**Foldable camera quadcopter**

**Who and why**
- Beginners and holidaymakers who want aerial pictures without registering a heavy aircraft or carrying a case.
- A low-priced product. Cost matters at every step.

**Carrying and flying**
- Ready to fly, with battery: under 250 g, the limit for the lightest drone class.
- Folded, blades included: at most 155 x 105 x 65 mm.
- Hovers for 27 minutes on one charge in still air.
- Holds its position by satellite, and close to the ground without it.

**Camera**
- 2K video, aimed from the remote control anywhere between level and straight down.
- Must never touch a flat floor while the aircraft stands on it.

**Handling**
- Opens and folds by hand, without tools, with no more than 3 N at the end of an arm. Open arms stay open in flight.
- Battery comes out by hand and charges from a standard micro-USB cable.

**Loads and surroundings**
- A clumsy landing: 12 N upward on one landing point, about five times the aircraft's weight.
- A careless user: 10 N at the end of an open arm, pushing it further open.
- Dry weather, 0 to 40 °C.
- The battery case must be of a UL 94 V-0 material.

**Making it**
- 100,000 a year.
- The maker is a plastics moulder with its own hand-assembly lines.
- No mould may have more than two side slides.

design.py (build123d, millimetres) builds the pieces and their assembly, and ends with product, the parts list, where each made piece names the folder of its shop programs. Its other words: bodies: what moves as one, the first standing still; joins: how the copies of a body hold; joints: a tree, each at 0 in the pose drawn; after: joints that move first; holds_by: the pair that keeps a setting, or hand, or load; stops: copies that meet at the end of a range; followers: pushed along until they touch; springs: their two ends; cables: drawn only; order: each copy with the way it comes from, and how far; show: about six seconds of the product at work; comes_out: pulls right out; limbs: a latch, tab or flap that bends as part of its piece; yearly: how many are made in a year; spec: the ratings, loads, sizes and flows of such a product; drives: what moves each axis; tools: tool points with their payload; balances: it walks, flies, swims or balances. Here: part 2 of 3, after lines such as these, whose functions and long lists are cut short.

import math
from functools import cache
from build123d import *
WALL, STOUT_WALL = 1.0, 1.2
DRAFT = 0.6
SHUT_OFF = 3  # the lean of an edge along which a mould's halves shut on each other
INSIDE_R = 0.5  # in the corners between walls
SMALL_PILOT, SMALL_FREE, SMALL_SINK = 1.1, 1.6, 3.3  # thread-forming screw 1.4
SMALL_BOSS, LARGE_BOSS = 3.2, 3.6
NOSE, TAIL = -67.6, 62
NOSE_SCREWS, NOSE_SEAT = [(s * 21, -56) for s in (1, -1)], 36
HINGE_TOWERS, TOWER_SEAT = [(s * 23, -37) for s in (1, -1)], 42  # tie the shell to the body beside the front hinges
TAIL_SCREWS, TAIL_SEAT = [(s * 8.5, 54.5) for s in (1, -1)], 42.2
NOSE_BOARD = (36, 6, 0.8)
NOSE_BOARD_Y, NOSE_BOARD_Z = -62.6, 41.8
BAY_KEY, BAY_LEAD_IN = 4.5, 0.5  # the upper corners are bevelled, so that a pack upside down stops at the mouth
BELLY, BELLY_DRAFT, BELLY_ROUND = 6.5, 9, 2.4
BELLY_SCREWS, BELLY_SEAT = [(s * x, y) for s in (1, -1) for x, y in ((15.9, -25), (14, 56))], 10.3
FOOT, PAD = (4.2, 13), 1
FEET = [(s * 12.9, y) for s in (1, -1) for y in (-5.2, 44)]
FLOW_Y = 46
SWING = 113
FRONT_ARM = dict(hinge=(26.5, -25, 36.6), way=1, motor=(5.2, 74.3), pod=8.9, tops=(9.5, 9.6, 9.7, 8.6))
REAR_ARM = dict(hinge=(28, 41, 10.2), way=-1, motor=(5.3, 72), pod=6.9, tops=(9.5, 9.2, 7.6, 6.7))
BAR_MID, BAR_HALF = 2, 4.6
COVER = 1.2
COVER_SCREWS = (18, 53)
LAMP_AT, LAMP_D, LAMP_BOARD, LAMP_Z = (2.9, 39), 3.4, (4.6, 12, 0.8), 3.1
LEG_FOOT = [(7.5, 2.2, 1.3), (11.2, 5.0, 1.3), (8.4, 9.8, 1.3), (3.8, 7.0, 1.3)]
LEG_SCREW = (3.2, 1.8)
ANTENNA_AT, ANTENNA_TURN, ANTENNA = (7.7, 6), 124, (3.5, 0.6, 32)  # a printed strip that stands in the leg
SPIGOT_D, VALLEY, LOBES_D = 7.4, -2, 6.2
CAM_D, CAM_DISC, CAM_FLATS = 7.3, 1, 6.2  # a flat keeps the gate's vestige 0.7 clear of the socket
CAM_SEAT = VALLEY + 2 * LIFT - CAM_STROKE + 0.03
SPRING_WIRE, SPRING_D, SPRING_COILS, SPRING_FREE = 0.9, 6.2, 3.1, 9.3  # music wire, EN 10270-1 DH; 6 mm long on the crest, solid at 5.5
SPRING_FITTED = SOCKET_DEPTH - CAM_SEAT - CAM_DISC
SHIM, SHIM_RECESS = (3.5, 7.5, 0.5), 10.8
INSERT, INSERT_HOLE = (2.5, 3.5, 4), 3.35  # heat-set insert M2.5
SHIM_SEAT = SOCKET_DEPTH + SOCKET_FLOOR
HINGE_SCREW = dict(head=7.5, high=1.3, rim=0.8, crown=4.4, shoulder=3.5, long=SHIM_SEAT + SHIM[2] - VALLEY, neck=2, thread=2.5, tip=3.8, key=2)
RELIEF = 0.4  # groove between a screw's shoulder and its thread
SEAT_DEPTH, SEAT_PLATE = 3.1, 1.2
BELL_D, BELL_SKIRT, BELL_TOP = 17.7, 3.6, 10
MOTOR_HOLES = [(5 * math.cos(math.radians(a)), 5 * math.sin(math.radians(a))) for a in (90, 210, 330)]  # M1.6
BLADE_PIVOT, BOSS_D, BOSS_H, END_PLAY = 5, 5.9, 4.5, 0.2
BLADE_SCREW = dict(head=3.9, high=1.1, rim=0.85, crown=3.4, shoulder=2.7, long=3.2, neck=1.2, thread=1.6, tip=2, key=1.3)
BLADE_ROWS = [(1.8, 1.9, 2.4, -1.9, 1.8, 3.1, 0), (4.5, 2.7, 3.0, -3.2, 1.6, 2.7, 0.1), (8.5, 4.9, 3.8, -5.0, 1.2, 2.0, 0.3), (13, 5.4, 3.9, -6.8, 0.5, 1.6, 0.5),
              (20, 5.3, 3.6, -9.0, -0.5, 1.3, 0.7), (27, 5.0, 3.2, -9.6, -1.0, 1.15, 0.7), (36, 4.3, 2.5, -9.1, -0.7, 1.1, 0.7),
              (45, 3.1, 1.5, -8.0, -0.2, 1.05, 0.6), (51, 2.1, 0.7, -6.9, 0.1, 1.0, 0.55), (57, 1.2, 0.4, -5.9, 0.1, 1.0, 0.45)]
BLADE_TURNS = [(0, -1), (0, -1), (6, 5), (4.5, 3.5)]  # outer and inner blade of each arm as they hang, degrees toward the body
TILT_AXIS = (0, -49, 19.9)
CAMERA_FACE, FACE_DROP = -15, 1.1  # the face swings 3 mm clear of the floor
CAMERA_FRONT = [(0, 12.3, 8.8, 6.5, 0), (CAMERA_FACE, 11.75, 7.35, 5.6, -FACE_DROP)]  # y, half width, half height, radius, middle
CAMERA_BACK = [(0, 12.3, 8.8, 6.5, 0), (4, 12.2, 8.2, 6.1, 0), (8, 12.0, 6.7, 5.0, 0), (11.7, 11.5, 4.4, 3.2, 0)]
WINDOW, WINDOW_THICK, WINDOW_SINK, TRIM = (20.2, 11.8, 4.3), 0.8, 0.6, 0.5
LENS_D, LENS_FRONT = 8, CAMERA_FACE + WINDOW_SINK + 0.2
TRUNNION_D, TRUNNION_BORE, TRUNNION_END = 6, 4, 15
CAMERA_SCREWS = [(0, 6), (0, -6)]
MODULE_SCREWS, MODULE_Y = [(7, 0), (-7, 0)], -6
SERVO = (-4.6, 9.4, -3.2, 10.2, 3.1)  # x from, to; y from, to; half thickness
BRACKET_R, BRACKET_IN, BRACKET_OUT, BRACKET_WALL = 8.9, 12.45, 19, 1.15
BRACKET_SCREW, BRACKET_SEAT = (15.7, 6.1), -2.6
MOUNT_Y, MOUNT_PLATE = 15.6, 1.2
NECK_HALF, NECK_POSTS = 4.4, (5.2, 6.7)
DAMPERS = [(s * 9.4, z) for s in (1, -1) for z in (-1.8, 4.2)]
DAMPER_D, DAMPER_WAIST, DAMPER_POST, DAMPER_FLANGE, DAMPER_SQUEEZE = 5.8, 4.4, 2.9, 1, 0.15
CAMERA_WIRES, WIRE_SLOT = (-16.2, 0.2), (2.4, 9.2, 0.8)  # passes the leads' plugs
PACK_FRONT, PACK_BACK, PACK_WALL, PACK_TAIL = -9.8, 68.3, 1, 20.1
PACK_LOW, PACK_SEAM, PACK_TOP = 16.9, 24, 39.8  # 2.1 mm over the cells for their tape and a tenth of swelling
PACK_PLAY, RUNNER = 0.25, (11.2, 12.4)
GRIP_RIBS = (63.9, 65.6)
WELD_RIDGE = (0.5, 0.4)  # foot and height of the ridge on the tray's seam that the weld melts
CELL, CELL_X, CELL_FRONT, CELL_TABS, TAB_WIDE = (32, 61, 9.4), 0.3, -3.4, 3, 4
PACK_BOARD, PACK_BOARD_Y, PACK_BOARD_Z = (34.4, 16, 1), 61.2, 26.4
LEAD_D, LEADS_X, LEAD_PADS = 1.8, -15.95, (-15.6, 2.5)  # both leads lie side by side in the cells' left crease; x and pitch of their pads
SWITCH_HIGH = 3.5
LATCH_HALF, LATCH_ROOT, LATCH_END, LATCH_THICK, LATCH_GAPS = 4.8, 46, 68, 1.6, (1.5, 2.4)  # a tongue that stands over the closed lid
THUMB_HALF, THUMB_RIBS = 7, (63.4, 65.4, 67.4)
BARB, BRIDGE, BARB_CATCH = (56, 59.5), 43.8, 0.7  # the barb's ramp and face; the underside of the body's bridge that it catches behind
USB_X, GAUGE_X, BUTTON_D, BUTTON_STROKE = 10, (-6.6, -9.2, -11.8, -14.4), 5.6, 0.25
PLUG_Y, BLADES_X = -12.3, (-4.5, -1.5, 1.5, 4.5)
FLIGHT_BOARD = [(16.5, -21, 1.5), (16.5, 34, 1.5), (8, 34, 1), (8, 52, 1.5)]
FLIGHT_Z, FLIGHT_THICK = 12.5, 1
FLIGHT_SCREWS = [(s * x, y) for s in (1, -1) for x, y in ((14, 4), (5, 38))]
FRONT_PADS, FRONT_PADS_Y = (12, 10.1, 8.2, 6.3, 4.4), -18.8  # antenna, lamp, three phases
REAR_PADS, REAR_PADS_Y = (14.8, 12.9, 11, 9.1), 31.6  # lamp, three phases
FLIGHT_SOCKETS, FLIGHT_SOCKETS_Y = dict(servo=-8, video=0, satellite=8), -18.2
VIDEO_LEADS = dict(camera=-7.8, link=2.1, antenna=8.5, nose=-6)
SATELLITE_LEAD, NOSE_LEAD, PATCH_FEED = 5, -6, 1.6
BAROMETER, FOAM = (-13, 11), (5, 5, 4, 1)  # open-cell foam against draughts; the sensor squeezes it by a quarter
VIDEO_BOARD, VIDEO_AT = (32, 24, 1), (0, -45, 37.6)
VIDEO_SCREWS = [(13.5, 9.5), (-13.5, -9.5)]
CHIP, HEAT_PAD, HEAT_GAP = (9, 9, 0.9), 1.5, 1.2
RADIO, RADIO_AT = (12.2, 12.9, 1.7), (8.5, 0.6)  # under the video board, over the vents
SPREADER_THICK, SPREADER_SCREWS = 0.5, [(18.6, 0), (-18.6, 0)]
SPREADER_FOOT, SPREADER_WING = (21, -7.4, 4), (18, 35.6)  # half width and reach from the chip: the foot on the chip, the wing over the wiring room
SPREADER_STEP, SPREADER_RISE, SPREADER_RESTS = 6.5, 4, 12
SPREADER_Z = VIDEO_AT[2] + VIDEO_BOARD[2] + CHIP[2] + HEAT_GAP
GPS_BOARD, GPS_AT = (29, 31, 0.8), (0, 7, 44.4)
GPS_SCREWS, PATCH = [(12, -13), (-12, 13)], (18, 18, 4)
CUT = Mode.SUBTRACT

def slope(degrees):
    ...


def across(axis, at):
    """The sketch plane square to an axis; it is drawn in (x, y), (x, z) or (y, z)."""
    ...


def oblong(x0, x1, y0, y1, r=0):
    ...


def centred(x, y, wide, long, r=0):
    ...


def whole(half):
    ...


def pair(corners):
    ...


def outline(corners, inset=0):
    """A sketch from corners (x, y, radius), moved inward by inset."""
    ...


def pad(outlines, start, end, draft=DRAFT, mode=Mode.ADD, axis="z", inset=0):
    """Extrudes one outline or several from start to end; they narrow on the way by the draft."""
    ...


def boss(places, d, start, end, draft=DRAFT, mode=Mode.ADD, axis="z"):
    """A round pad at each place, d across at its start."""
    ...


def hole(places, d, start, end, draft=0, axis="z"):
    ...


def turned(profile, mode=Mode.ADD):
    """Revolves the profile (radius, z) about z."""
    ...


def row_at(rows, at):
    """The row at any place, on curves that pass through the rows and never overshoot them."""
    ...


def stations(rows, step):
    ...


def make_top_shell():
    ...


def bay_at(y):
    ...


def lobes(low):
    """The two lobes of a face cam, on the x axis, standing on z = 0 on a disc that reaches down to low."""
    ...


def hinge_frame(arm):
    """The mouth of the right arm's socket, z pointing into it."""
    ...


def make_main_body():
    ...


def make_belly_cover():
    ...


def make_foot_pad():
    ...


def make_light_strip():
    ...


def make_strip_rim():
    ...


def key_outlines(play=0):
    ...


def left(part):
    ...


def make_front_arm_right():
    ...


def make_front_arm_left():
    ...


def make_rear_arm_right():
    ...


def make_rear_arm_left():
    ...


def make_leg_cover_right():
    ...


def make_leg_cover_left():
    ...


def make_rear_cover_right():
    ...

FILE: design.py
def make_rear_cover_left():
    return left(make_rear_cover_right())


def make_leg_pad():
    with BuildPart() as foot:
        pad(LEG_FOOT, 0, PAD, 0)
    return foot.part


def make_lamp_lens():
    with BuildPart() as lens:
        turned([(0, 0), (LAMP_D / 2 - 0.3, 0), (LAMP_D / 2, 0.3), (LAMP_D / 2, COVER), (2.3, COVER), (2.3, COVER + WALL), (0, COVER + WALL)])
    return lens.part


def make_hinge_cam():
    with BuildPart() as cam:
        add(lobes(-CAM_DISC))
        boss([(0, 0)], CAM_D, -2, 2, 0, Mode.INTERSECT)
        pad(centred(0, 0, 2 * CAM_D, CAM_FLATS), -2, 2, 0, Mode.INTERSECT)
        pad(key_outlines(0.05), -2, 2, 0, CUT)
        hole([(0, 0)], HINGE_SCREW["shoulder"] + 0.2, -2, 2)
    return cam.part


def make_hinge_spring():
    with BuildPart() as spring:
        boss([(0, 0)], SPRING_D, 0, SPRING_FITTED, 0)
        hole([(0, 0)], SPRING_D - 2 * SPRING_WIRE, 0, SPRING_FITTED)
    return spring.part


def shoulder_profile(head, high, rim, crown, shoulder, long, neck, thread, tip, key):
    """A shoulder screw from its head down; z = 0 under the head."""
    return [(0, high), (crown / 2, high), (head / 2, rim), (head / 2, 0), (shoulder / 2, 0), (shoulder / 2, -long),
            (neck / 2, -long), (neck / 2, -long - RELIEF), (thread / 2, -long - RELIEF), (thread / 2, 0.2 - long - tip), (thread / 2 - 0.2, -long - tip), (0, -long - tip)]


def shoulder_screw(sizes):
    with BuildPart() as screw:
        turned(shoulder_profile(**sizes))
        with BuildSketch(Plane.XY.offset(sizes["high"])):
            RegularPolygon(sizes["key"] / 2, 6, major_radius=False)
        extrude(amount=0.2 - sizes["high"], mode=CUT)
    return screw.part


def make_hinge_screw():
    return shoulder_screw(HINGE_SCREW)


def make_blade_screw():
    return shoulder_screw(BLADE_SCREW)


def camber_point(row, t):
    """y and z on the blade's mean line, t from 0 at the leading edge to 1 at the trailing edge."""
    _, lead_y, lead_z, trail_y, trail_z, _, camber = row
    return lead_y + (trail_y - lead_y) * t, lead_z + (trail_z - lead_z) * t + 4 * camber * t * (1 - t)


def airfoil(row):
    points = []
    for k in range(20):
        turn = math.radians(18 * k - 90)
        t = (1 - math.cos(turn)) / 2
        y, z = camber_point(row, t)
        points.append(Vector(row[0], y, z + row[5] / 2 * math.copysign(abs(math.sin(turn)) ** 0.45, math.sin(turn)) * (1.08 - 0.12 * t)))
    return Face(Wire([Edge.make_spline(points, periodic=True, parameters=list(range(21)))]))


def blade_rows():
    return [row_at(BLADE_ROWS, s) for s in stations(BLADE_ROWS, 3.6)]


@cache
def make_blade_ccw():
    with BuildPart() as blade:
        loft([airfoil(row) for row in blade_rows()])
        boss([(0, 0)], BOSS_D, 0, 2.1, -DRAFT)
        boss([(0, 0)], BOSS_D + 4.2 * slope(DRAFT), 2.1, BOSS_H)
        hole([(0, 0)], BLADE_SCREW["shoulder"] + 0.2, 0, BOSS_H)
        hole([(0, 0)], BLADE_SCREW["head"] + 0.3, BLADE_SCREW["long"] - END_PLAY, BOSS_H)
    return blade.part


def make_blade_cw():
    with BuildPart() as blade:
        mirror(make_blade_ccw(), about=Plane.XZ)
    return blade.part


def housing_sections(rows, wall=0):
    """A housing half from the joint outward; with wall, its room."""
    sections = [(y, w - wall, h - wall * (1 + 0.02 * max(y, 0)), r - wall * 0.8, z) for y, w, h, r, z in rows]
    y, *last = sections[-1]
    sections[-1] = (y - math.copysign(wall + (0.2 + WINDOW_SINK * (y < 0)) * bool(wall), y), *last)
    return [across("y", y) * outline(centred(0, z, 2 * w, 2 * h, r)) for y, w, h, r, z in sections]


def trunnions(way):
    """Half of both hollow trunnions, on the -y or +y side of the joint."""
    with BuildPart() as halves:
        for s in (1, -1):
            boss([(0, 0)], TRUNNION_D, s * 11.5, s * TRUNNION_END, 0, axis="x")
        pad(oblong(-20, 20, -5, 5), 0, -5 * way, 0, CUT, "y")
    return halves.part


def window_outline():
    return centred(0, 0, *WINDOW)


def make_camera_front():
    with BuildPart() as room:
        loft(housing_sections(CAMERA_FRONT, WALL), ruled=True)
        pad([oblong(x - 1.8, x + 1.8, z - math.copysign(1.8, z), 2 * z, 1.7) for x, z in CAMERA_SCREWS], CAMERA_FACE, 0, mode=CUT, axis="y")
        boss(MODULE_SCREWS, SMALL_BOSS + 0.2, CAMERA_FACE, MODULE_Y, mode=CUT, axis="y")
    with BuildPart() as front:
        loft(housing_sections(CAMERA_FRONT), ruled=True)
        fillet(front.faces().sort_by(Axis.Y)[0].edges(), 0.7)
        add(room.part, mode=CUT)
        add(trunnions(-1))
        boss(CAMERA_SCREWS, 2.9, 0, 0.5, 0, axis="y")  # spigots that locate the back
        hole([(0, 0)], TRUNNION_BORE, -16, 16, axis="x")
        pad(centred(0, -FACE_DROP, *WINDOW), CAMERA_FACE - 1, CAMERA_FACE + WINDOW_SINK, 0, CUT, "y", inset=-TRIM - 0.1)
        hole([(0, 0)], LENS_D + 0.2, CAMERA_FACE, CAMERA_FACE + 3, axis="y")
        hole(CAMERA_SCREWS, SMALL_PILOT, 1, -3.6, axis="y")
        hole(MODULE_SCREWS, SMALL_PILOT, MODULE_Y, MODULE_Y - 4, axis="y")
    return front.part


def make_camera_back():
    x0, x1, _, y1, half = SERVO
    with BuildPart() as room:
        loft(housing_sections(CAMERA_BACK, WALL))
        fillet(room.faces().sort_by(Axis.Y)[-1].edges(), INSIDE_R)
        boss(CAMERA_SCREWS, SMALL_SINK + 2.1, 13, 0, mode=CUT, axis="y")
        pad([oblong(6, 7.3, s * half, s * 10) for s in (1, -1)] + [oblong(x0 - 1.3, x0, -10, 10), oblong(x1, 13, -0.65, 0.65)], 13, 3.6, mode=CUT, axis="y")  # servo pocket
    with BuildPart() as back:
        loft(housing_sections(CAMERA_BACK))
        add(room.part, mode=CUT)
        add(trunnions(1))
        hole([(0, 0)], TRUNNION_BORE, -16, 16, axis="x")
        hole(CAMERA_SCREWS, SMALL_SINK + 0.1, 13, 1.5, DRAFT, "y")
        hole(CAMERA_SCREWS, SMALL_FREE, -1, 2, axis="y")
        hole(CAMERA_SCREWS, 3, -1, 0.5, axis="y")
    return back.part


def make_window():
    with BuildPart() as window:
        pad(window_outline(), 0, WINDOW_THICK, 0)
    return window.part


def make_window_trim():
    with BuildPart() as trim:
        pad(window_outline(), 0, TRIM, 0, inset=-TRIM - 0.05)
        pad(window_outline(), 0, TRIM, 0, CUT, inset=-0.05)
    return trim.part


def bracket_body(wall=0):
    """A disc round the tilt axis that runs back to the mount; with wall, its room."""
    r, back = BRACKET_R - wall, MOUNT_Y + wall
    grow = back * slope(DRAFT)
    with BuildPart() as body:
        with BuildSketch(across("x", 10)):
            with BuildLine():
                Polyline((0, r), (back, r + grow), (back, -r - grow), (0, -r))
                ThreePointArc((0, -r), (-r, 0), (0, r))
            make_face()
        extrude(amount=12)
        pad(oblong(BRACKET_IN + wall, BRACKET_OUT - wall, -12, 12), back, -12, mode=Mode.INTERSECT, axis="y")
        if not wall:
            fillet([e for e in body.faces().sort_by(Axis.X)[-1].edges() if e.center().Y < back - 1], 0.9)
            chamfer([e for e in body.faces().sort_by(Axis.X)[0].edges() if e.center().Y < back - 1], 0.4)
    return body.part


def trunnion_slot(x0, x1, end, lean, mode=CUT):
    """A half bearing round the trunnion that opens toward end; its flanks lean apart."""
    r = TRUNNION_D / 2 + 0.1
    with BuildSketch(across("x", x0)) as slot:
        with BuildLine():
            Polyline((0, r), (end, r + abs(end) * slope(lean)), (end, -r - abs(end) * slope(lean)), (0, -r))
            ThreePointArc((0, -r), (-math.copysign(r, end), 0), (0, r))
        make_face()
    extrude(slot.sketch, x1 - x0, dir=(1, 0, 0), mode=mode)


@cache
def make_bracket_right():
    with BuildPart() as room:
        add(bracket_body(BRACKET_WALL))
        pad(oblong(10, 22, BRACKET_SCREW[1] - 2.6, 10), -10, BRACKET_SEAT + WALL, mode=CUT, axis="y")
        fillet([e for side in room.faces().sort_by(SortBy.AREA)[-2:] for e in side.edges() if e.center().Y < MOUNT_Y and (e.center().Z < 0 or e.center().Y > 0)], INSIDE_R)
    with BuildPart() as bracket:
        add(bracket_body())
        add(room.part, mode=CUT)
        trunnion_slot(11, 15, MOUNT_Y + 1, SHUT_OFF)
        hole([BRACKET_SCREW], SMALL_SINK + 0.25, -9, BRACKET_SEAT, DRAFT, "y")
        hole([BRACKET_SCREW], SMALL_FREE, -4, 0, axis="y")
    return bracket.part


def make_bracket_left():
    return left(make_bracket_right())


def make_camera_mount():
    back, tip = MOUNT_Y + MOUNT_PLATE, BRACKET_SEAT + WALL
    posts = [(s * BRACKET_SCREW[0], BRACKET_SCREW[1]) for s in (1, -1)]
    web = BRACKET_IN + BRACKET_WALL + 0.05
    with BuildPart() as mount:
        pad(whole([(BRACKET_IN, -5.2, 1), (BRACKET_IN, -9, 0.6), (BRACKET_OUT, -9, 0.8), (BRACKET_OUT, 9.2, 0.8), (14, 12.6, 1)]), back, MOUNT_Y, 0, axis="y")
        pad(pair(oblong(web, web + 1.3, -7.7, 6.5, 0.6)), MOUNT_Y, tip, axis="y")
        boss(posts, SMALL_BOSS + 0.2, MOUNT_Y, tip, axis="y")
        pad([oblong(web + 0.5, 16.8, s * 1.25, s * 2.4) for s in (1, -1)], MOUNT_Y, 4.2, axis="y")  # hold the servo's horn
        pad(oblong(-6.4, 6.4, 6.4, 12.4, 0.5), MOUNT_Y, MOUNT_Y - 3.3, axis="y")  # the neck under the nose: a flat plate between round ribs
        pad(oblong(-NECK_HALF, NECK_HALF, 8.8, 12.2), MOUNT_Y - 3, MOUNT_Y - 3.8, 0, axis="y")
        for x in NECK_POSTS:
            pad(pair([(x - 0.6, MOUNT_Y, 0), (x - 0.55, MOUNT_Y - 3.8, 0.5), (x + 0.55, MOUNT_Y - 3.8, 0.5), (x + 0.6, MOUNT_Y, 0)]), 8, 12.2, 0)
        pad(oblong(-5.3, 5.3, 7.4, 11.4, 0.3), back, MOUNT_Y - 2.3, mode=CUT, axis="y")
        for s in (1, -1):
            trunnion_slot(s * 13, s * 15.2, tip - 1, 1)
        hole(posts, SMALL_PILOT, tip, tip + 4, axis="y")
        hole(DAMPERS, DAMPER_WAIST, MOUNT_Y, back, axis="y")
        pad(centred(*CAMERA_WIRES, *WIRE_SLOT), MOUNT_Y, back, 0, CUT, "y")
    return mount.part


def make_damper():
    r, waist, bore, grip = DAMPER_D / 2, DAMPER_WAIST / 2, DAMPER_POST / 2, MOUNT_PLATE / 2
    end = grip + DAMPER_FLANGE + DAMPER_SQUEEZE
    with BuildPart() as damper:
        turned([(bore, -end), (r - 0.3, -end), (r, 0.3 - end), (r, -grip), (waist, -grip), (waist, grip), (r, grip), (r, end - 0.3), (r - 0.3, end), (bore, end)])
    return damper.part


def pack_body(end, wall=0):
    """Tray or lid of the battery pack from the seam to end, with the wider tail that stops it; with wall, its room."""
    way = math.copysign(1, end - PACK_SEAM)
    keyed = lambda y, half: across("y", y) * outline(whole([(half + 1, 0, 0), (half + 1, PACK_TOP - BAY_KEY - 1, 0), (half - BAY_KEY - 1, PACK_TOP + 1, 0)]), wall)
    ends = [(y, bay_at(y)[0] - PACK_PLAY) for y in (PACK_FRONT, TAIL + 4)]
    with BuildPart() as case:
        pad(whole([(half, y, 1.6) for y, half in ends]), PACK_SEAM - wall * way, end - wall * way, inset=wall)
        if not wall:
            fillet(case.faces().sort_by(Axis.Z)[-1 if way > 0 else 0].edges(), 0.8)
        if way > 0:
            loft([keyed(y + s, half) for (y, half), s in zip(ends, (-1, 1))], ruled=True, mode=Mode.INTERSECT)
        if wall == PACK_WALL:
            fillet([e for e in case.edges() if all((v.Z - PACK_SEAM) * way > 0 for v in e.vertices())], INSIDE_R)
    with BuildPart() as tail:
        pad(whole([(PACK_TAIL, TAIL + 0.1, 1.2 + 0.6 * wall), (PACK_TAIL, PACK_BACK, 2.2)]), PACK_SEAM - wall * way, end - wall * way, inset=wall)
        fillet(tail.faces().sort_by(Axis.Z)[-1 if way > 0 else 0].edges(), INSIDE_R if wall else 0.8)
        if not wall:
            pad([centred(s * PACK_TAIL, y, 1.4, 1) for s in (1, -1) for y in GRIP_RIBS], PACK_SEAM, end - 1.5 * way)
    return [case.part, tail.part]


def pack_room(end):
    """The room in tray or lid, less two posts that hold the pack board's corners."""
    way = math.copysign(1, end - PACK_SEAM)
    edge = PACK_BOARD_Z + way * PACK_BOARD[1] / 2
    with BuildPart() as room:
        add(pack_body(end, PACK_WALL))
        pad(pair(oblong(15.4, 18.6, PACK_BOARD_Y - 1.4, PACK_BOARD_Y + PACK_BOARD[2] + 1.4)), end, edge - way * 2.2, mode=CUT)
        pad(centred(0, PACK_BOARD_Y + PACK_BOARD[2] / 2, PACK_BOARD[0] + 0.3, PACK_BOARD[2] + 0.2), edge + (0.25 if way > 0 else 0), edge - way * 2.5, 0)
    return room.part


def pack_ports(mode):
    """Button, charge socket and gauge lamps lie on the seam."""
    boss([(0, PACK_SEAM)], BUTTON_D + 0.4, PACK_BACK - 1.5, PACK_BACK + 1, 0, mode, "y")
    pad([centred(USB_X, PACK_SEAM, 8.8, 4.4, 0.6)] + [centred(x, PACK_SEAM, 1.2, 1.2) for x in GAUGE_X], PACK_BACK - 1.5, PACK_BACK + 1, 0, mode, "y")


def socket_notch(mode):
    pad(oblong(-6.1, 6.1, PACK_FRONT - 1, PACK_FRONT + 1.2), PACK_LOW + PACK_WALL, PACK_SEAM + 0.1, -SHUT_OFF, mode)


def runners(face, level, gap):
    """Wedge ribs that rise from nothing and follow the bay's floor (level 1) or roof (level 2)."""
    ends = [(y, bay_at(y)[level] + gap, 0) for y in (PACK_FRONT + 16, TAIL)]
    inside = face + math.copysign(0.4, PACK_SEAM - face)
    for s in (1, -1):
        pad([(PACK_FRONT + 2, inside, 0), *ends, (TAIL, inside, 0)], s * RUNNER[0], s * RUNNER[1], 0, axis="x")


def weld_ridge():
    """A pointed ridge along the middle of the tray's seam: the ultrasonic weld melts it into the lid."""
    wide, high = WELD_RIDGE
    flank = lambda y: bay_at(y)[0] - PACK_PLAY - PACK_WALL / 2
    front, back, tail = PACK_FRONT + PACK_WALL / 2, PACK_BACK - PACK_WALL / 2, PACK_TAIL - PACK_WALL / 2
    runs = [[(flank(y), y) for y in (PACK_FRONT + 1.6, TAIL)], ((6.5, front), (16, front)), ((tail, TAIL + 1.4), (tail, PACK_BACK - 2.2)), ((15.3, back), (17.8, back))]
    for start, end in [[Vector(s * x, y, PACK_SEAM) for x, y in run] for run in runs for s in (1, -1)]:
        way = (end - start).normalized()
        extrude(Plane(start, x_dir=Vector(0, 0, 1).cross(way), z_dir=way) * outline([(-wide / 2, 0, 0), (wide / 2, 0, 0), (0, high, 0)]), (end - start).length, dir=way)


def make_pack_tray():
    floor = PACK_LOW + PACK_WALL
    with BuildPart() as tray:
        add(pack_body(PACK_LOW))
        runners(PACK_LOW, 1, 0)
        add(pack_room(PACK_LOW), mode=CUT)
        pad(oblong(-7.7, 7.7, PACK_FRONT + PACK_WALL + 0.06, PACK_FRONT + 2), floor + 1, floor, 0, CUT)  # a square corner for the socket
        pad(centred(0, CELL_FRONT - 0.75, 14, 1), floor - 0.3, floor + 2.9, 0)  # backs the socket
        inside = PACK_WALL + 0.05
        flank, tail = bay_at(PACK_FRONT)[0] - PACK_PLAY - inside, PACK_TAIL - inside
        tabs = [tab for half in (oblong(9, 13, PACK_FRONT + inside, PACK_FRONT + 2.2), oblong(flank - 1.1, flank, PACK_FRONT + 2.6, CELL_FRONT - 0.6),
                                 oblong(15, 17, PACK_BACK - 2.2, PACK_BACK - inside), oblong(tail - 1.1, tail, TAIL + 1.6, TAIL + 3.4)) for tab in pair(half)]
        pad(tabs, PACK_SEAM, PACK_SEAM + 1.2, 0)  # locate the lid both ways
        pad(tabs, floor - 0.3, PACK_SEAM, inset=-0.2)
        pack_ports(CUT)
        socket_notch(CUT)
        weld_ridge()
    return tray.part


def latch_under(y):
    """The height of the latch tongue's underside."""
    return PACK_TOP + LATCH_GAPS[0] + (LATCH_GAPS[1] - LATCH_GAPS[0]) * (y - LATCH_ROOT) / (LATCH_END - LATCH_ROOT)


def tongue_side(first, last):
    return [(first, latch_under(first), 0), (last, latch_under(last), 0), (last, latch_under(last) + LATCH_THICK, 0), (first, latch_under(first) + LATCH_THICK, 0)]


def make_pack_lid():
    _, tip, tip_top, _ = tongue_side(LATCH_ROOT, LATCH_END)
    root, barb_top = LATCH_ROOT - 2, BRIDGE + BARB_CATCH
    with BuildPart() as lid:
        add(pack_body(PACK_TOP))
        runners(PACK_TOP, 2, -PACK_PLAY)
        # the latch: the thumb presses its tip 2.4 mm down onto the lid, and 1.6 mm free the barb
        pad([(root - 0.4, PACK_TOP - 0.3, 0), (LATCH_ROOT, PACK_TOP - 0.3, 0), (LATCH_ROOT, latch_under(LATCH_ROOT), 0.5), tip, tip_top, (root, latch_under(root) + LATCH_THICK, 1.5)],
            -LATCH_HALF, LATCH_HALF, 0, axis="x")
        pad([(BARB[0], latch_under(BARB[0]) + 1.2, 0), (BARB[1], latch_under(BARB[1]) + 1, 0), (BARB[1], barb_top, 0), (BARB[1] - 0.6, barb_top, 0)], -LATCH_HALF, LATCH_HALF, 0, axis="x")
        pad(tongue_side(TAIL + 0.6, LATCH_END), -THUMB_HALF, THUMB_HALF, 0, axis="x")
        for y in THUMB_RIBS:
            pad(centred(0, y, 2 * THUMB_HALF - 1, 1), latch_under(y) + 1, latch_under(y) + LATCH_THICK + 0.8, 0)
        add(pack_room(PACK_TOP), mode=CUT)
        pack_ports(CUT)
    return lid.part


def make_power_button():
    with BuildPart() as button:
        turned([(0, 0), (1.6, 0), (1.6, 0.2), (3.7, 0.2), (3.7, 1.2), (BUTTON_D / 2, 1.2), (BUTTON_D / 2, 2.5), (BUTTON_D / 2 - 0.3, 2.8), (0, 2.8)])
    return button.part


def board(corners, thick, screws=()):
    with BuildPart() as bare:
        pad(corners, 0, thick, 0)
        if screws:
            hole(screws, SMALL_FREE, 0, thick)
    return bare.part


def plate_outline(sizes):
    return centred(0, 0, *sizes[:2], 1)


def make_flight_board():
    return board(whole(FLIGHT_BOARD), FLIGHT_THICK, FLIGHT_SCREWS)


def make_video_board():
    return board(plate_outline(VIDEO_BOARD), VIDEO_BOARD[2], VIDEO_SCREWS)


def make_satellite_board():
    return board(plate_outline(GPS_BOARD), GPS_BOARD[2], [(-x, y) for x, y in GPS_SCREWS])


def make_nose_board():
    return board(plate_outline(NOSE_BOARD), NOSE_BOARD[2])


def make_lamp_board():
    return board(plate_outline(LAMP_BOARD), LAMP_BOARD[2])


def make_pack_board():
    return board(plate_outline(PACK_BOARD), PACK_BOARD[2])


def make_heat_spreader():
    """A foot on the chip, a step up, and a wing that gives the heat to the air over the wiring room."""
    (foot, first, last), (wing, end), t = SPREADER_FOOT, SPREADER_WING, SPREADER_THICK
    step, rise = SPREADER_STEP, SPREADER_RISE
    with BuildPart() as spreader:
        pad([(first, 0, 0), (step + t, 0, 2 * t), (step + t, rise, t), (end, rise, 0), (end, rise + t, 0), (step, rise + t, 2 * t), (step, t, t), (first, t, 0)], -wing, wing, 0, axis="x")
        pad(oblong(-foot, foot, first, last), 0, t, 0)
        hole(SPREADER_SCREWS, SMALL_FREE, 0, t)
    return spreader.part


def block(wide, long, high, r=0):
    with BuildPart() as plain:
        pad(centred(0, 0, wide, long, r), 0, high, 0)
    return plain.part


def make_barometer_foam():
    return block(*FOAM)


# Bought parts


def pan_screw(d, long, head, high, point):
    with BuildPart() as screw:
        turned([(0, high), (0.35 * head, high), (head / 2, high / 2), (head / 2, 0), (d / 2, 0), (d / 2, point - long), (max(d / 2 - point, 0.15), -long), (0, -long)])
        pad([centred(0, 0, 1.1 * d, 0.25 * d), centred(0, 0, 0.25 * d, 1.1 * d)], high, 0.3 * high, 0, CUT)
    return screw.part


def make_small_screw():
    return pan_screw(1.4, 4, 2.7, 1.16, 1.12)


def make_large_screw():
    return pan_screw(1.7, 5, 3.2, 1.41, 1.36)


def make_damper_screw():
    return pan_screw(1.4, 4, 5.5, 1, 1.12)


def make_motor_screw():
    return pan_screw(1.6, 3, 3.2, 1.3, 0.2)


def ring(bore, outer, low, high):
    with BuildPart() as plain:
        turned([(bore / 2, low), (outer / 2, low), (outer / 2, high), (bore / 2, high)])
    return plain.part


def make_hinge_insert():
    return ring(*INSERT[:2], -INSERT[2], 0)


def make_hinge_shim():
    return ring(SHIM[0], SHIM[1], 0, SHIM[2])


def make_motor_base():
    with BuildPart() as base:
        turned([(2, 0), (6.4, 0), (6.4, 2.4), (2.7, 2.4), (2.7, 7.4), (2, 7.4), (2, 5.4), (1.6, 5.4), (1.6, 2.8), (2, 2.8)])
        hole(MOTOR_HOLES, 1.6, 0, 2.4)
    return base.part


def make_motor_stator():
    """Nine wound teeth on a stack 15 across and 3 high."""
    with BuildPart() as stator:
        turned([(6.9, 4), (7.5, 4), (7.5, 7), (6.9, 7)])
        with PolarLocations(7.2, 9, start_angle=20):
            Box(2, 1, 20, mode=CUT)
        turned([(2.7, 4), (3.7, 4), (3.7, 7), (2.7, 7)])
        coil = extrude(across("x", 3.5) * outline(centred(0, 5.5, 2.4, 4.6, 1)), 3.5, mode=Mode.PRIVATE)
        add([Rot(0, 0, 40 * k) * coil for k in range(9)])
    return stator.part


def make_motor_bearing():
    with BuildPart() as bearing:
        turned([(0.75, 0), (1.1, 0), (1.1, 0.15), (1.7, 0.15), (1.7, 0), (2, 0), (2, 2), (1.7, 2), (1.7, 1.85), (1.1, 1.85), (1.1, 2), (0.75, 2)])
    return bearing.part


def make_motor_bell():
    r, top = BELL_D / 2, BELL_TOP
    with BuildPart() as bell:
        turned([(0, top), (r - 0.35, top), (r, top - 0.35), (r, BELL_SKIRT), (r - 0.45, BELL_SKIRT), (r - 0.45, top - 2), (1.05, top - 2), (1.05, 7.4),
                (0.73, 7.4), (0.73, 0.8), (1.3, 0.8), (1.3, 0.5), (0.73, 0.5), (0.73, 0.1), (0, 0.1)])
        window = [(0.9, 2, 0.5), (7.3, 2, 0.5), (5.4, 5.6, 5), (0.9, 7.6, 0.5)]
        pad([[(s * x, t * y, c) for x, y, c in window] for s in (1, -1) for t in (1, -1)], top - 2, top, 0, CUT)
        hole([(s * BLADE_PIVOT, 0) for s in (1, -1)], BLADE_SCREW["thread"], top - 2, top)
        hole([(s * 7.3, 0) for s in (1, -1)], 1, top - 2, top)
    return bell.part


def make_motor_magnets():
    """Twelve poles on one bonded ring."""
    with BuildPart() as magnets:
        turned([(7.65, 3.9), (BELL_D / 2 - 0.45, 3.9), (BELL_D / 2 - 0.45, 7.2), (7.65, 7.2)])
        with PolarLocations(7.6, 12):
            Box(1, 0.6, 20, mode=CUT)
    return magnets.part


def make_servo_case():
    x0, x1, y0, y1, half = SERVO
    with BuildPart() as case:
        pad(oblong(y0, y1, -half, half, 0.8), x0, x1, 0, axis="x")
        boss([(0, 0)], TRUNNION_BORE - 0.1, x1, x1 + 3, 0, axis="x")
        hole([(0, 0)], 2.9, x1 - 2, x1 + 3, axis="x")
    return case.part


def make_servo_output():
    """The splined shaft with its horn and horn screw."""
    with BuildPart() as output:
        boss([(0, 0)], 2.8, SERVO[1] - 2, 16.4, 0, axis="x")
        boss([(0, 0)], 4.6, 15.3, 16.5, 0, axis="x")
        boss([(0, 0)], 3, 16.5, 17.5, 0, axis="x")
        pad(oblong(0, 8, -1.25, 1.25, 1), 15.3, 16.5, 0, axis="x")
    return output.part


def make_camera_module():
    with BuildPart() as module:
        pad(centred(0, 0, 17.6, 8.2, 1), MODULE_Y, MODULE_Y + 0.8, 0, axis="y")
        pad(centred(0, 0, 8.4, 8.2, 0.5), MODULE_Y, MODULE_Y - 4.5, 0, axis="y")
        boss([(0, 0)], LENS_D, MODULE_Y, LENS_FRONT, 0, axis="y")
        hole([(0, 0)], LENS_D - 0.6, LENS_FRONT, LENS_FRONT + 1.4, axis="y")
        hole(MODULE_SCREWS, SMALL_FREE, MODULE_Y, MODULE_Y + 1, axis="y")
    return module.part


def make_camera_lens():
    r = LENS_D / 2 - 0.3
    with BuildPart() as lens:
        with BuildSketch(Plane.XZ):
            with BuildLine():
                Polyline((0, 1.2), (0, 0), (r, 0), (r, 1.2), (3.1, 1.2), (2.8, 0.8), (2.3, 0.8), (2, 0.5), (1.7, 0.5))
                ThreePointArc((1.7, 0.5), (0.92, 1.02), (0, 1.2))
            make_face()
        revolve(axis=Axis.Z)
    return lens.part


def make_flow_camera():
    with BuildPart() as camera:
        pad(centred(0, 0, 7, 7, 0.4), 0, 2.6, 0)
        turned([(0, 2.6), (2.4, 2.6), (2.4, 5), (1.4, 5), (0.8, 4.5), (0, 4.5)])
    return camera.part


def make_cell():
    wide, long, thick = CELL
    with BuildPart() as cell:
        pad(oblong(-wide / 2, wide / 2, 0, thick, 3.4), CELL_FRONT, CELL_FRONT + long, 0, axis="y")
        pad([centred(x, thick / 2, TAB_WIDE, 0.4) for x in (CELL_TABS, -CELL_TABS)], CELL_FRONT + long, PACK_BOARD_Y, 0, axis="y")  # tabs
    return cell.part


def make_pack_socket():
    floor = PACK_LOW + PACK_WALL
    with BuildPart() as socket_body:
        pad(oblong(-6, 6, PACK_FRONT, PACK_FRONT + 2), floor, PACK_SEAM - 0.05, 0)
        pad(oblong(-7.5, 7.5, PACK_FRONT + 1.1, CELL_FRONT - 1.3), floor, 29.4, 0)
        pad([centred(x, 21, 0.6, 4.2) for x in BLADES_X], PACK_FRONT, PACK_FRONT + 4, 0, CUT, "y")
        pad([centred(x, 21, 1.8, 5.4) for x in BLADES_X], PACK_FRONT, PACK_FRONT + 1.05, 30, CUT, "y")  # funnels that find the blades from anywhere in the pack's play
    return socket_body.part

def make_battery_plug():
    with BuildPart() as plug:
        pad(centred(0, PLUG_Y, 14, 4.4, 0.4), FLIGHT_Z, PACK_SEAM, 0)
        pad([centred(x, 21, 0.5, 3.6) for x in BLADES_X], PLUG_Y, PLUG_Y + 5.4, 0, axis="y")
        pad([centred(x, 21, 0.5, 3.6) for x in BLADES_X], PLUG_Y + 5.4, PLUG_Y + 5.9, 20, axis="y")
    return plug.part


def make_switch_body():
    with BuildPart() as body:
        pad(centred(0, 0, 6, 6), 0, SWITCH_HIGH - 0.8, 0)
        pad([centred(0, y, 9, 0.7) for y in (2.25, -2.25)], 0, 0.3, 0)
        hole([(0, 0)], 3.7, 1.4, SWITCH_HIGH)
    return body.part


def make_switch_plunger():
    with BuildPart() as plunger:
        boss([(0, 0)], 3.5, 1.9, SWITCH_HIGH, 0)
    return plunger.part


def make_antenna():
    return block(*ANTENNA)


def make_patch_antenna():
    with BuildPart() as patch:
        pad(centred(0, 0, *PATCH[:2], 1.5), 0, PATCH[2], 0)
        pad(centred(0, 0, 14, 14, 0.5), PATCH[2], PATCH[2] + 0.1, 0)
        boss([(0, PATCH_FEED)], 2, PATCH[2], PATCH[2] + 0.5, 30)
    return patch.part


def make_video_chip():
    return block(*CHIP)


def make_radio_module():
    return block(*RADIO)


def make_heat_pad():
    return block(*CHIP[:2], HEAT_PAD, 0.5)


# Places

ARMS = [(FRONT_ARM, 1), (FRONT_ARM, -1), (REAR_ARM, 1), (REAR_ARM, -1)]
ARM_NAMES = ["front right", "front left", "rear right", "rear left"]
ARM_PIECES = ["Front arm right", "Front arm left", "Rear arm right", "Rear arm left"]
COVER_PIECES = ["Leg cover right", "Leg cover left", "Rear cover right", "Rear cover left"]
BLADES = [(k, outer) for k in range(4) for outer in (1, -1)]
UP, DOWN, FORE, AFT = [0, 0, 1], [0, 0, -1], [0, -1, 0], [0, 1, 0]
CAMERA = Pos(*TILT_AXIS)
FACING_FORE, FACING_AFT, FACING_DOWN = Rot(90, 0, 0), Rot(-90, 0, 0), Rot(0, 180, 0)
SWITCH_Y = PACK_BOARD_Y + PACK_BOARD[2]


def arm_point(k, v, u, z):
    """A point given across, along and above arm k."""
    arm, side = ARMS[k]
    x, y, low = arm["hinge"]
    return [side * (x + v), y + arm["way"] * u, low + z]


def arm_way(k, v, u, z=0):
    return [ARMS[k][1] * v, ARMS[k][0]["way"] * u, z]


def in_socket(k, depth):
    arm, side = ARMS[k]
    return Pos((side - 1) * arm["hinge"][0], 0, 0) * hinge_frame(arm) * Rot(0, 0, 90 - 90 * side) * Pos(0, 0, depth)


def on_seat(k, z=0):
    arm = ARMS[k][0]
    return Pos(*arm_point(k, *arm["motor"], arm["pod"] - SEAT_DEPTH + z)) * Rot(0, 0, 90 - 90 * arm["way"])


def blade_turn(k, outer):
    return BLADE_TURNS[k][outer < 0]


def blade_place(k, outer):
    arm, side = ARMS[k]
    pivot = arm_point(k, arm["motor"][0] + outer * BLADE_PIVOT, arm["motor"][1], arm["pod"] - SEAT_DEPTH + BELL_TOP)
    return Pos(*pivot) * Rot(0, 0, -arm["way"] * (90 + side * blade_turn(k, outer)))


def anticlockwise(k):
    return ARMS[k][0]["way"] * ARMS[k][1] < 0


def at(place):
    return list(place.position)


SMALL_SCREWS = {
    "arm covers": [Pos(*arm_point(k, BAR_MID, u, COVER + 0.05)) * FACING_DOWN for k in range(4) for u in COVER_SCREWS],
    "legs": [Pos(*arm_point(k, *(a + b for a, b in zip(FRONT_ARM["motor"], LEG_SCREW)), COVER + 0.05)) * FACING_DOWN for k in range(2)],
    "flight board": [Pos(x, y, FLIGHT_Z - FLIGHT_THICK) * FACING_DOWN for x, y in FLIGHT_SCREWS],
    "video board": [Pos(*VIDEO_AT) * Pos(x, y, VIDEO_BOARD[2]) for x, y in VIDEO_SCREWS],
    "spreader": [Pos(x, VIDEO_AT[1] + y, SPREADER_Z + SPREADER_THICK) for x, y in SPREADER_SCREWS],
    "satellite board": [Pos(*GPS_AT) * Pos(x, y) for x, y in GPS_SCREWS],
    "camera module": [CAMERA * Pos(x, MODULE_Y + 0.8, z) * FACING_AFT for x, z in MODULE_SCREWS],
    "camera back": [CAMERA * Pos(x, 1.5, z) * FACING_AFT for x, z in CAMERA_SCREWS],
    "brackets": [CAMERA * Pos(s * BRACKET_SCREW[0], BRACKET_SEAT, BRACKET_SCREW[1]) * FACING_FORE for s in (1, -1)],
}
LARGE_SCREWS = [Pos(x, y, z) * FACING_DOWN for places, z in ((NOSE_SCREWS, NOSE_SEAT), (HINGE_TOWERS, TOWER_SEAT), (TAIL_SCREWS, TAIL_SEAT), (BELLY_SCREWS, BELLY_SEAT)) for x, y in places]

if __name__ == "__main__":
    small_screw, large_screw, damper_screw, motor_screw = make_small_screw(), make_large_screw(), make_damper_screw(), make_motor_screw()
    insert, cam, spring, shim, hinge_screw = make_hinge_insert(), make_hinge_cam(), make_hinge_spring(), make_hinge_shim(), make_hinge_screw()
    base, stator, bearing, bell, magnets = make_motor_base(), make_motor_stator(), make_motor_bearing(), make_motor_bell(), make_motor_magnets()
    blade_ccw, blade_cw, blade_screw = make_blade_ccw(), make_blade_cw(), make_blade_screw()
    lamp_lens, lamp_board, antenna, leg_pad, foot_pad = make_lamp_lens(), make_lamp_board(), make_antenna(), make_leg_pad(), make_foot_pad()
    damper, cell = make_damper(), make_cell()
    roots = [Pos(*arm_point(k, 0, 0, 0)) for k in range(4)]
    leg_x, leg_y, _ = arm_point(0, *FRONT_ARM["motor"], 0)
    window = CAMERA * Pos(0, CAMERA_FACE + WINDOW_SINK, -FACE_DROP) * FACING_FORE
    video = Pos(*VIDEO_AT)
    switch = Pos(0, SWITCH_Y, PACK_SEAM) * FACING_AFT
    assembly = Compound(children=[
        make_main_body(),  # Main body-1
        make_top_shell(),  # Top shell-1
        make_belly_cover(),  # Belly cover-1
        *[Pos(x, y, 0) * foot_pad for x, y in FEET],  # Foot pad
        make_light_strip(),  # Light strip-1
        make_strip_rim(),  # Strip rim-1
        roots[0] * make_front_arm_right(),  # Front arm right-1
        roots[1] * make_front_arm_left(),  # Front arm left-1
        roots[2] * make_rear_arm_right(),  # Rear arm right-1
        roots[3] * make_rear_arm_left(),  # Rear arm left-1
        roots[0] * make_leg_cover_right(),  # Leg cover right-1
        roots[1] * make_leg_cover_left(),  # Leg cover left-1
        roots[2] * make_rear_cover_right(),  # Rear cover right-1
        roots[3] * make_rear_cover_left(),  # Rear cover left-1
        Pos(leg_x, leg_y, 0) * leg_pad,  # Leg pad-1
        Pos(-leg_x, leg_y, PAD) * FACING_DOWN * leg_pad,  # Leg pad-2
        *[Pos(s * (leg_x + ANTENNA_AT[0]), leg_y + ANTENNA_AT[1], PAD + WALL) * Rot(0, 0, s * ANTENNA_TURN) * antenna for s in (1, -1)],  # Antenna
        *[Pos(*arm_point(k, *LAMP_AT, 0)) * lamp_lens for k in range(4)],  # Lamp lens
        *[Pos(*arm_point(k, *LAMP_AT, LAMP_Z + LAMP_BOARD[2])) * Rot(0, 0, 90 - 90 * ARMS[k][0]["way"]) * FACING_DOWN * lamp_board for k in range(4)],  # Lamp board
        *[in_socket(k, VALLEY) * insert for k in range(4)],  # Hinge insert
        *[in_socket(k, CAM_SEAT) * Rot(180, 0, 0) * cam for k in range(4)],  # Hinge cam
        *[in_socket(k, CAM_SEAT + CAM_DISC) * spring for k in range(4)],  # Hinge spring
        *[in_socket(k, SHIM_SEAT) * shim for k in range(4)],  # Hinge shim
        *[in_socket(k, SHIM_SEAT + SHIM[2]) * hinge_screw for k in range(4)],  # Hinge screw
        *[on_seat(k) * base for k in range(4)],  # Motor base
        *[on_seat(k) * stator for k in range(4)],  # Motor stator
        *[on_seat(k, z) * bearing for k in range(4) for z in (0.8, 5.4)],  # Motor bearing
        *[on_seat(k) * bell for k in range(4)],  # Motor bell
        *[on_seat(k) * magnets for k in range(4)],  # Motor magnets
        *[on_seat(k, -SEAT_PLATE) * Pos(x, y) * FACING_DOWN * motor_screw for k in range(4) for x, y in MOTOR_HOLES],  # Motor screw
        *[blade_place(k, outer) * blade_ccw for k, outer in BLADES if anticlockwise(k)],  # Blade CCW
        *[blade_place(k, outer) * blade_cw for k, outer in BLADES if not anticlockwise(k)],  # Blade CW
        *[blade_place(k, outer) * Pos(0, 0, BLADE_SCREW["long"]) * blade_screw for k, outer in BLADES],  # Blade screw
        CAMERA * make_camera_mount(),  # Camera mount-1
        *[CAMERA * Pos(x, MOUNT_Y + MOUNT_PLATE / 2, z) * FACING_FORE * damper for x, z in DAMPERS],  # Damper
        *[CAMERA * Pos(x, MOUNT_Y - DAMPER_FLANGE, z) * FACING_FORE * damper_screw for x, z in DAMPERS],  # Damper screw
        CAMERA * make_bracket_right(),  # Bracket right-1
        CAMERA * make_bracket_left(),  # Bracket left-1
        CAMERA * make_camera_front(),  # Camera front-1
        CAMERA * make_camera_back(),  # Camera back-1
        window * make_window(),  # Window-1
        window * make_window_trim(),  # Window trim-1
        CAMERA * make_camera_module(),  # Camera module-1
        CAMERA * Pos(0, LENS_FRONT + 1.4, 0) * FACING_FORE * make_camera_lens(),  # Camera lens-1
        CAMERA * make_servo_case(),  # Servo case-1
        CAMERA * make_servo_output(),  # Servo output-1
        Pos(0, 0, FLIGHT_Z) * FACING_DOWN * make_flight_board(),  # Flight board-1
        make_battery_plug(),  # Battery plug-1
        Pos(0, FLOW_Y, FLIGHT_Z - FLIGHT_THICK) * FACING_DOWN * make_flow_camera(),  # Flow camera-1
        Pos(*BAROMETER, BELLY + WALL) * make_barometer_foam(),  # Barometer foam-1
        video * make_video_board(),  # Video board-1
        video * Pos(0, 0, VIDEO_BOARD[2]) * make_video_chip(),  # Video chip-1
        video * Pos(*RADIO_AT) * FACING_DOWN * make_radio_module(),  # Radio module-1
        video * Pos(0, 0, VIDEO_BOARD[2] + CHIP[2]) * make_heat_pad(),  # Heat pad-1
        Pos(0, VIDEO_AT[1], SPREADER_Z) * make_heat_spreader(),  # Heat spreader-1
        Pos(*GPS_AT) * FACING_DOWN * make_satellite_board(),  # Satellite board-1
        Pos(*GPS_AT) * make_patch_antenna(),  # Patch antenna-1
        Pos(0, NOSE_BOARD_Y + NOSE_BOARD[2], NOSE_BOARD_Z) * FACING_FORE * make_nose_board(),  # Nose board-1
        make_pack_tray(),  # Pack tray-1
        make_pack_lid(),  # Pack lid-1
        *[Pos(CELL_X, 0, PACK_LOW + PACK_WALL + k * CELL[2]) * cell for k in range(2)],  # Cell
        make_pack_socket(),  # Pack socket-1
        Pos(0, PACK_BOARD_Y, PACK_BOARD_Z) * FACING_AFT * make_pack_board(),  # Pack board-1
        switch * make_switch_body(),  # Switch body-1
        switch * make_switch_plunger(),  # Switch plunger-1
        switch * Pos(0, 0, SWITCH_HIGH) * make_power_button(),  # Power button-1
        *[place * small_screw for places in SMALL_SCREWS.values() for place in places],  # Small screw
        *[place * large_screw for place in LARGE_SCREWS],  # Large screw
    ])


def copies(piece, first, last=None):
    return [f"{piece}-{n}" for n in range(first, (last or first) + 1)]


def small_screws(use):
    first = 1 + sum(len(SMALL_SCREWS[name]) for name in list(SMALL_SCREWS)[:list(SMALL_SCREWS).index(use)])
    return copies("Small screw", first, first + len(SMALL_SCREWS[use]) - 1)


def blade_copy(k, outer):
    return f"Blade {'CCW' if anticlockwise(k) else 'CW'}-{2 * (k // 2) + 1 + (outer < 0)}"


def blade_name(k, outer):
    return f"{ARM_NAMES[k]} {'outer' if outer > 0 else 'inner'} blade"


def made(name, material, finish, **more):
    return {name: {"folder": name.lower().replace(" ", "_"), "material": material, "finish": finish, **more}}


def unit(name, sold_as, material, finish, grams, threads=()):
    return {name: {"bought": sold_as, "material": material, "finish": finish, "grams": grams, **({"threads": list(threads)} if threads else {})}}


def thread(male, d, pitch, start, end):
    return {"male": male, "d": d, "pitch": pitch, "from": list(start), "to": list(end)}


def tip_thread(sizes, pitch):
    return [thread(True, sizes["thread"], pitch, (0, 0, -sizes["long"] - RELIEF), (0, 0, -sizes["long"] - sizes["tip"]))]


def put(names, way=None, travel=0):
    names = [names] if isinstance(names, str) else names
    return {"put": names, "from": way, "travel": travel} if way else {"put": names}


def blade_steps(k):
    return [put(blade_copy(k, -1), UP, 6), put(blade_copy(k, 1), UP, 8), put(copies("Blade screw", 2 * k + 1, 2 * k + 2), UP, 8)]


def arm_steps(k):
    """Motor, lamp, cover, spring and cam go onto the arm on the bench, and the shim onto its screw, where it grips."""
    n, name, mouth = k + 1, ARM_NAMES[k], DOWN if k < 2 else UP
    cover = [put(f"{COVER_PIECES[k]}-1"), put(f"Lamp lens-{n}", UP, 8), put(f"Lamp board-{n}", UP, 8)]
    if k < 2:
        cover += [put(f"Antenna-{n}", UP, 45), put(f"Leg pad-{n}", DOWN, 8)]
    motor = [f"Motor {part}-{n}" for part in ("base", "stator", "bell", "magnets")] + copies("Motor bearing", 2 * n - 1, 2 * n)
    return [{"group": f"{name} cover", "steps": cover}, {"group": f"{name} screw", "steps": [put(f"Hinge screw-{n}"), put(f"Hinge shim-{n}", mouth, 18)]},
            {"group": f"{name} arm", "steps": [put(f"{ARM_PIECES[k]}-1"), put(motor, UP, 15), put(copies("Motor screw", 3 * n - 2, 3 * n), DOWN, 12), put(f"@{name} cover", DOWN, 12),
                                               put(small_screws("arm covers")[2 * k:2 * n] + small_screws("legs")[k:n], DOWN, 10), put(f"Hinge spring-{n}", mouth, 14), put(f"Hinge cam-{n}", mouth, 10),
                                               *(blade_steps(k) if k > 1 else [])]}]


def arm_lead(k, level, start):
    """From its start down the channel, round the hinge's socket and out of the barrel into a loop, which gives the 10.5 mm that opening the arm winds up."""
    z, body = COVER + 0.55 + 0.8 * level, f"{ARM_NAMES[k]} arm"
    way = [*start, ((-1.05, 16, z), (0, -1)), ((0.5, 7.8, z), (0, -1)), ((-1.75, 5.0, z), (-0.94, -0.33)), ((-4.3, 3.1, z), (-0.58, -0.81))]
    aft, loop = ARMS[k][0]["way"], 7 if k < 2 else -6
    slack = [((-5.25, 0.75), (-0.14, -0.99)), ((-8, -1.7), (-1, 0)), ((-10.7, -1.7 + 2.7 * aft), (0, aft)), ((-10.7, loop), (0, aft)), ((-13.4, loop + 2.7 * aft), (-1, 0)), ((-16.1, loop), (0, -aft))]
    return [[body, arm_point(k, *point), arm_way(k, *heading)] for point, heading in way] + [["frame", arm_point(k, *point, z), arm_way(k, *heading)] for point, heading in slack]


def to_flight_board(k, level, shift=0):
    side, z = ARMS[k][1], FLIGHT_Z - FLIGHT_THICK - 0.35
    if k < 2:
        x, y = side * (FRONT_PADS[level] - shift), FRONT_ARM["hinge"][1] - 1.7
        return [["frame", [x, y, 30], DOWN], ["frame", [x, y, z + 3.5], DOWN], ["frame", [x, y + 3.5, z], AFT], ["frame", [x, FRONT_PADS_Y, z], AFT]]
    x = side * (REAR_PADS[level] - shift)
    return [["frame", [x, REAR_PADS_Y + 3.5, z], FORE], ["frame", [x, REAR_PADS_Y, z], FORE]]


def cable(d, finish, through):
    return {"d": d, "finish": finish, "through": through}


def arm_cables(k):
    """Motors and lamp boards are alike on all arms, so their ends don't mirror: red and yellow cross on the anticlockwise pair, and white is every lamp's plus."""
    (arm, side), lamp = ARMS[k], int(k < 2)
    hand = side * arm["way"]
    (mv, mu), high = arm["motor"], arm["pod"] - SEAT_DEPTH + 1
    leads = []
    for phase, colour in enumerate(("red", "black", "yellow")):
        v, level = 1.1 + 0.9 * (phase - 1) * hand, lamp + 1 + phase
        start = [((v, mu - math.sqrt(6.4 ** 2 - (mv - v) ** 2), high), (0, -1)), ((v, mu - 9.5, high), (0, -1)), ((-1.05, COVER_SCREWS[1] + 1, COVER + 0.55 + 0.8 * level), (0, -1))]
        leads.append(cable(0.7, f"{colour} plastic", arm_lead(k, level, start) + to_flight_board(k, level)))
    for s, colour in ((1, "white"), (-1, "blue")):
        level, pads = lamp + 0.24 * s, LAMP_Z + LAMP_BOARD[2] + 0.3
        start = [*(((LAMP_AT[0] + 0.9 * s * hand, LAMP_AT[1] - u, pads), (0, -1)) for u in (3.5, 7)), ((-1.05, 22, COVER + 0.55 + 0.8 * level), (0, -1))]
        leads.append(cable(0.36, f"{colour} plastic", arm_lead(k, level, start) + to_flight_board(k, lamp, -0.45 * s * side)))
    if k < 2:
        v, u = mv + ANTENNA_AT[0], mu + ANTENNA_AT[1]
        start = [((v, u, PAD + WALL + ANTENNA[2] - arm["hinge"][2]), (0, 0, 1)), ((v - 0.1, u - 0.15, -1), (-0.05, -0.1, 1)), ((v - 1.5, u - 4.2, 2.7), (-0.3, -0.95)),
                 ((mv + 1.5, mu - 3, 2.7), (-0.9, -0.4)), ((2.4, mu - 6.6, 2.7), (-0.4, -0.9)), ((-1.05, COVER_SCREWS[1] + 3, COVER + 0.55), (0, -1))]
        video = run(((12.4, -24, 38.3), FORE), *(((VIDEO_LEADS["antenna"], VIDEO_AT[1] + y, VIDEO_Z), FORE) for y in (14, 10.5)))
        leads.append(cable(0.7, "grey plastic", arm_lead(k, 0, start) + (to_flight_board(k, 0) if k else video)))
    return leads


def camera_lead(start, z):
    """Through the hollow trunnion, the left bracket, the mount and the body's front wall."""
    way = [("camera", *point) for point in start] + [("camera", (-12.6, -0.9, z), (-1, 0, 0)), ("frame", (-16.9, 3.6, z), AFT), ("frame", (CAMERA_WIRES[0], 14, z), AFT), ("frame", (CAMERA_WIRES[0], 19.6, z), AFT)]
    return [[body, [a + b for a, b in zip(point, TILT_AXIS)], list(heading)] for body, point, heading in way]


def run(*points):
    return [["frame", list(point), list(heading)] for point, heading in points]


def flat_lead(cores, through, twist=False):
    """Single wires side by side at the sockets' pitch, red from pin 1 to pin 1.
    twist: pin 1 lies on opposite sides in the two sockets, so the lead makes half a turn on its last, upright run."""
    leads = []
    for n, colour in enumerate(("red", "black", "yellow", "white", "blue")[:cores]):
        off = 0.8 * (n - (cores - 1) / 2)
        way = [[body, [x + (-off if twist else off), y, z], heading] for body, (x, y, z), heading in through]
        if twist:
            (x, y, low), high = through[-1][1], through[-2][1][2]
            way[-1:] = run(((x, y + off, (low + high) / 2), (4 * off / (high - low), 0, -1)), ((x + off, y, low), DOWN))
        leads.append(cable(0.6, f"{colour} plastic", way))
    return leads


def to_video_board(lead, y, way=FORE):
    return [((VIDEO_LEADS[lead], place, VIDEO_Z), way) for place in (y, VIDEO_AT[1] + 11)]


def to_socket(lead, z):
    return [((FLIGHT_SOCKETS[lead], FLIGHT_SOCKETS_Y, level), DOWN) for level in (z, SOCKET_Z)]


def pack_lead(s):
    """From its pad on the pack board along the cells' crease to the socket; s is 1 for the upper lead and -1 for the lower."""
    z, bend, socket_y = LEAD_Z + s * (LEAD_D / 2 + 0.05), 3 * LEAD_D, PACK_FRONT + 2.1
    way = [((LEAD_PADS[0], PACK_BOARD_Y, LEAD_Z + s * LEAD_PADS[1] / 2), FORE), ((LEADS_X, CELL_FRONT + CELL[1], z), FORE), ((LEADS_X, socket_y + bend, z), FORE),
           ((LEADS_X + bend, socket_y, z), (1, 0, 0)), ((-7.5, socket_y, z), (1, 0, 0))]
    return [["pack", list(point), list(heading)] for point, heading in way]


BLACK, MOTOR = "#1c1c1e plastic", "brushless outrunner motor 1503, 2700 KV, 7.4 V, 4.5 A, shaft 1.5"
SERVO_NAME, MODULE_NAME = "servo 2 g, 5 V, 0.03 N m, 250:1 spur gears, potentiometer", "camera module 2K, f/2.0, 78 degrees, M8 lens"
SWITCH_NAME = "tactile switch 6 x 6 x 3.5, surface mount, 1.6 N"
SOCKET_Z, VIDEO_Z, LEAD_Z = FLIGHT_Z + 1.8, VIDEO_AT[2] + VIDEO_BOARD[2] + 0.9, PACK_LOW + PACK_WALL + CELL[2]
LATCH_PRESS = 5.2
BLADE_SWING = {(k, outer): [-0.3 if k < 2 else -0.1, 222.5 + outer * (blade_turn(k, 1) - 0.65)] for k, outer in BLADES}  # until a blade meets its twin
ARMS_OPEN = {f"{name} arm": SWING for name in ARM_NAMES}
BLADES_OPEN = {blade_name(k, outer): 90 + outer * blade_turn(k, outer) for k, outer in BLADES}
SPIN = lambda turns: {f"{name} rotor": 360 * turns for name in ARM_NAMES}

product = {
    "name": "Folding camera quadcopter",
    "yearly": 100000,
    "pieces": {
        **made("Main body", "PC-ABS", BLACK), **made("Top shell", "ABS", "#8c8e8a paint"), **made("Belly cover", "PC-ABS", BLACK),
        **made("Foot pad", "rubber CR", "black rubber"), **made("Leg pad", "rubber CR", "black rubber"),
        **made("Light strip", "PC", "#949497 plastic"), **made("Strip rim", "ABS", "#48484a plastic"),
        **{name: piece for shell in ARM_PIECES + COVER_PIECES for name, piece in made(shell, "PC-ABS", "#28282a plastic").items()},
        **made("Lamp lens", "PC", "clear"), **made("Hinge cam", "acetal (POM)", "white plastic"), **made("Hinge spring", "spring steel", "blackened steel"),
        **made("Hinge screw", "bolt steel 23MnB4", "nickel", threads=tip_thread(HINGE_SCREW, 0.45)),
        **made("Blade screw", "bolt steel 23MnB4", "#303034 nickel", threads=tip_thread(BLADE_SCREW, 0.35)),
        **made("Blade CCW", "PA6-GF30", "#101012 plastic"), **made("Blade CW", "PA6-GF30", "#101012 plastic"),
        **made("Camera mount", "ABS", BLACK), **made("Damper", "silicone", "black rubber"), **made("Bracket right", "ABS", BLACK), **made("Bracket left", "ABS", BLACK),
        **made("Camera front", "ABS", BLACK), **made("Camera back", "ABS", BLACK), **made("Window", "acrylic", "clear"), **made("Window trim", "aluminium 5052-H32", "aluminium"),
        **made("Flight board", "FR4", "black"), **made("Video board", "FR4", "green"), **made("Satellite board", "FR4", "green"), **made("Nose board", "FR4", "white"),
        **made("Lamp board", "FR4", "white"), **made("Pack board", "FR4", "green"),
        **made("Heat spreader", "aluminium 5052-H32", "black anodised"), **made("Barometer foam", "foam", "black foam"),
        **made("Pack tray", "ABS V0", BLACK), **made("Pack lid", "ABS V0", BLACK), **made("Power button", "ABS V0", "#48484a plastic"),
        **unit("Motor base", MOTOR, "aluminium 6061-T6", "black anodised", 0.9, [thread(False, 1.6, 0.35, (x, y, 0), (x, y, 2.4)) for x, y in MOTOR_HOLES]),
        **unit("Motor stator", MOTOR, "copper on silicon steel", "copper", 3.6), **unit("Motor bearing", MOTOR, "bearing steel 100Cr6", "steel", 0.13),
        **unit("Motor bell", MOTOR, "steel", "chrome", 3.3, [thread(False, 1.6, 0.35, (s * BLADE_PIVOT, 0, BELL_TOP), (s * BLADE_PIVOT, 0, BELL_TOP - 2)) for s in (1, -1)]),
        **unit("Motor magnets", MOTOR, "NdFeB", "nickel", 0.9),
        **unit("Servo case", SERVO_NAME, "PA6", "#24408c plastic", 1.9), **unit("Servo output", SERVO_NAME, "acetal (POM)", "white plastic", 0.12),
        **unit("Camera module", MODULE_NAME, "PC", "black plastic", 1.6), **unit("Camera lens", MODULE_NAME, "acrylic", "#6a4fd0 plastic", 0.05),
        **unit("Flow camera", "optical flow camera module, 3.3 V 20 mA", "PC", "black plastic", 0.4),
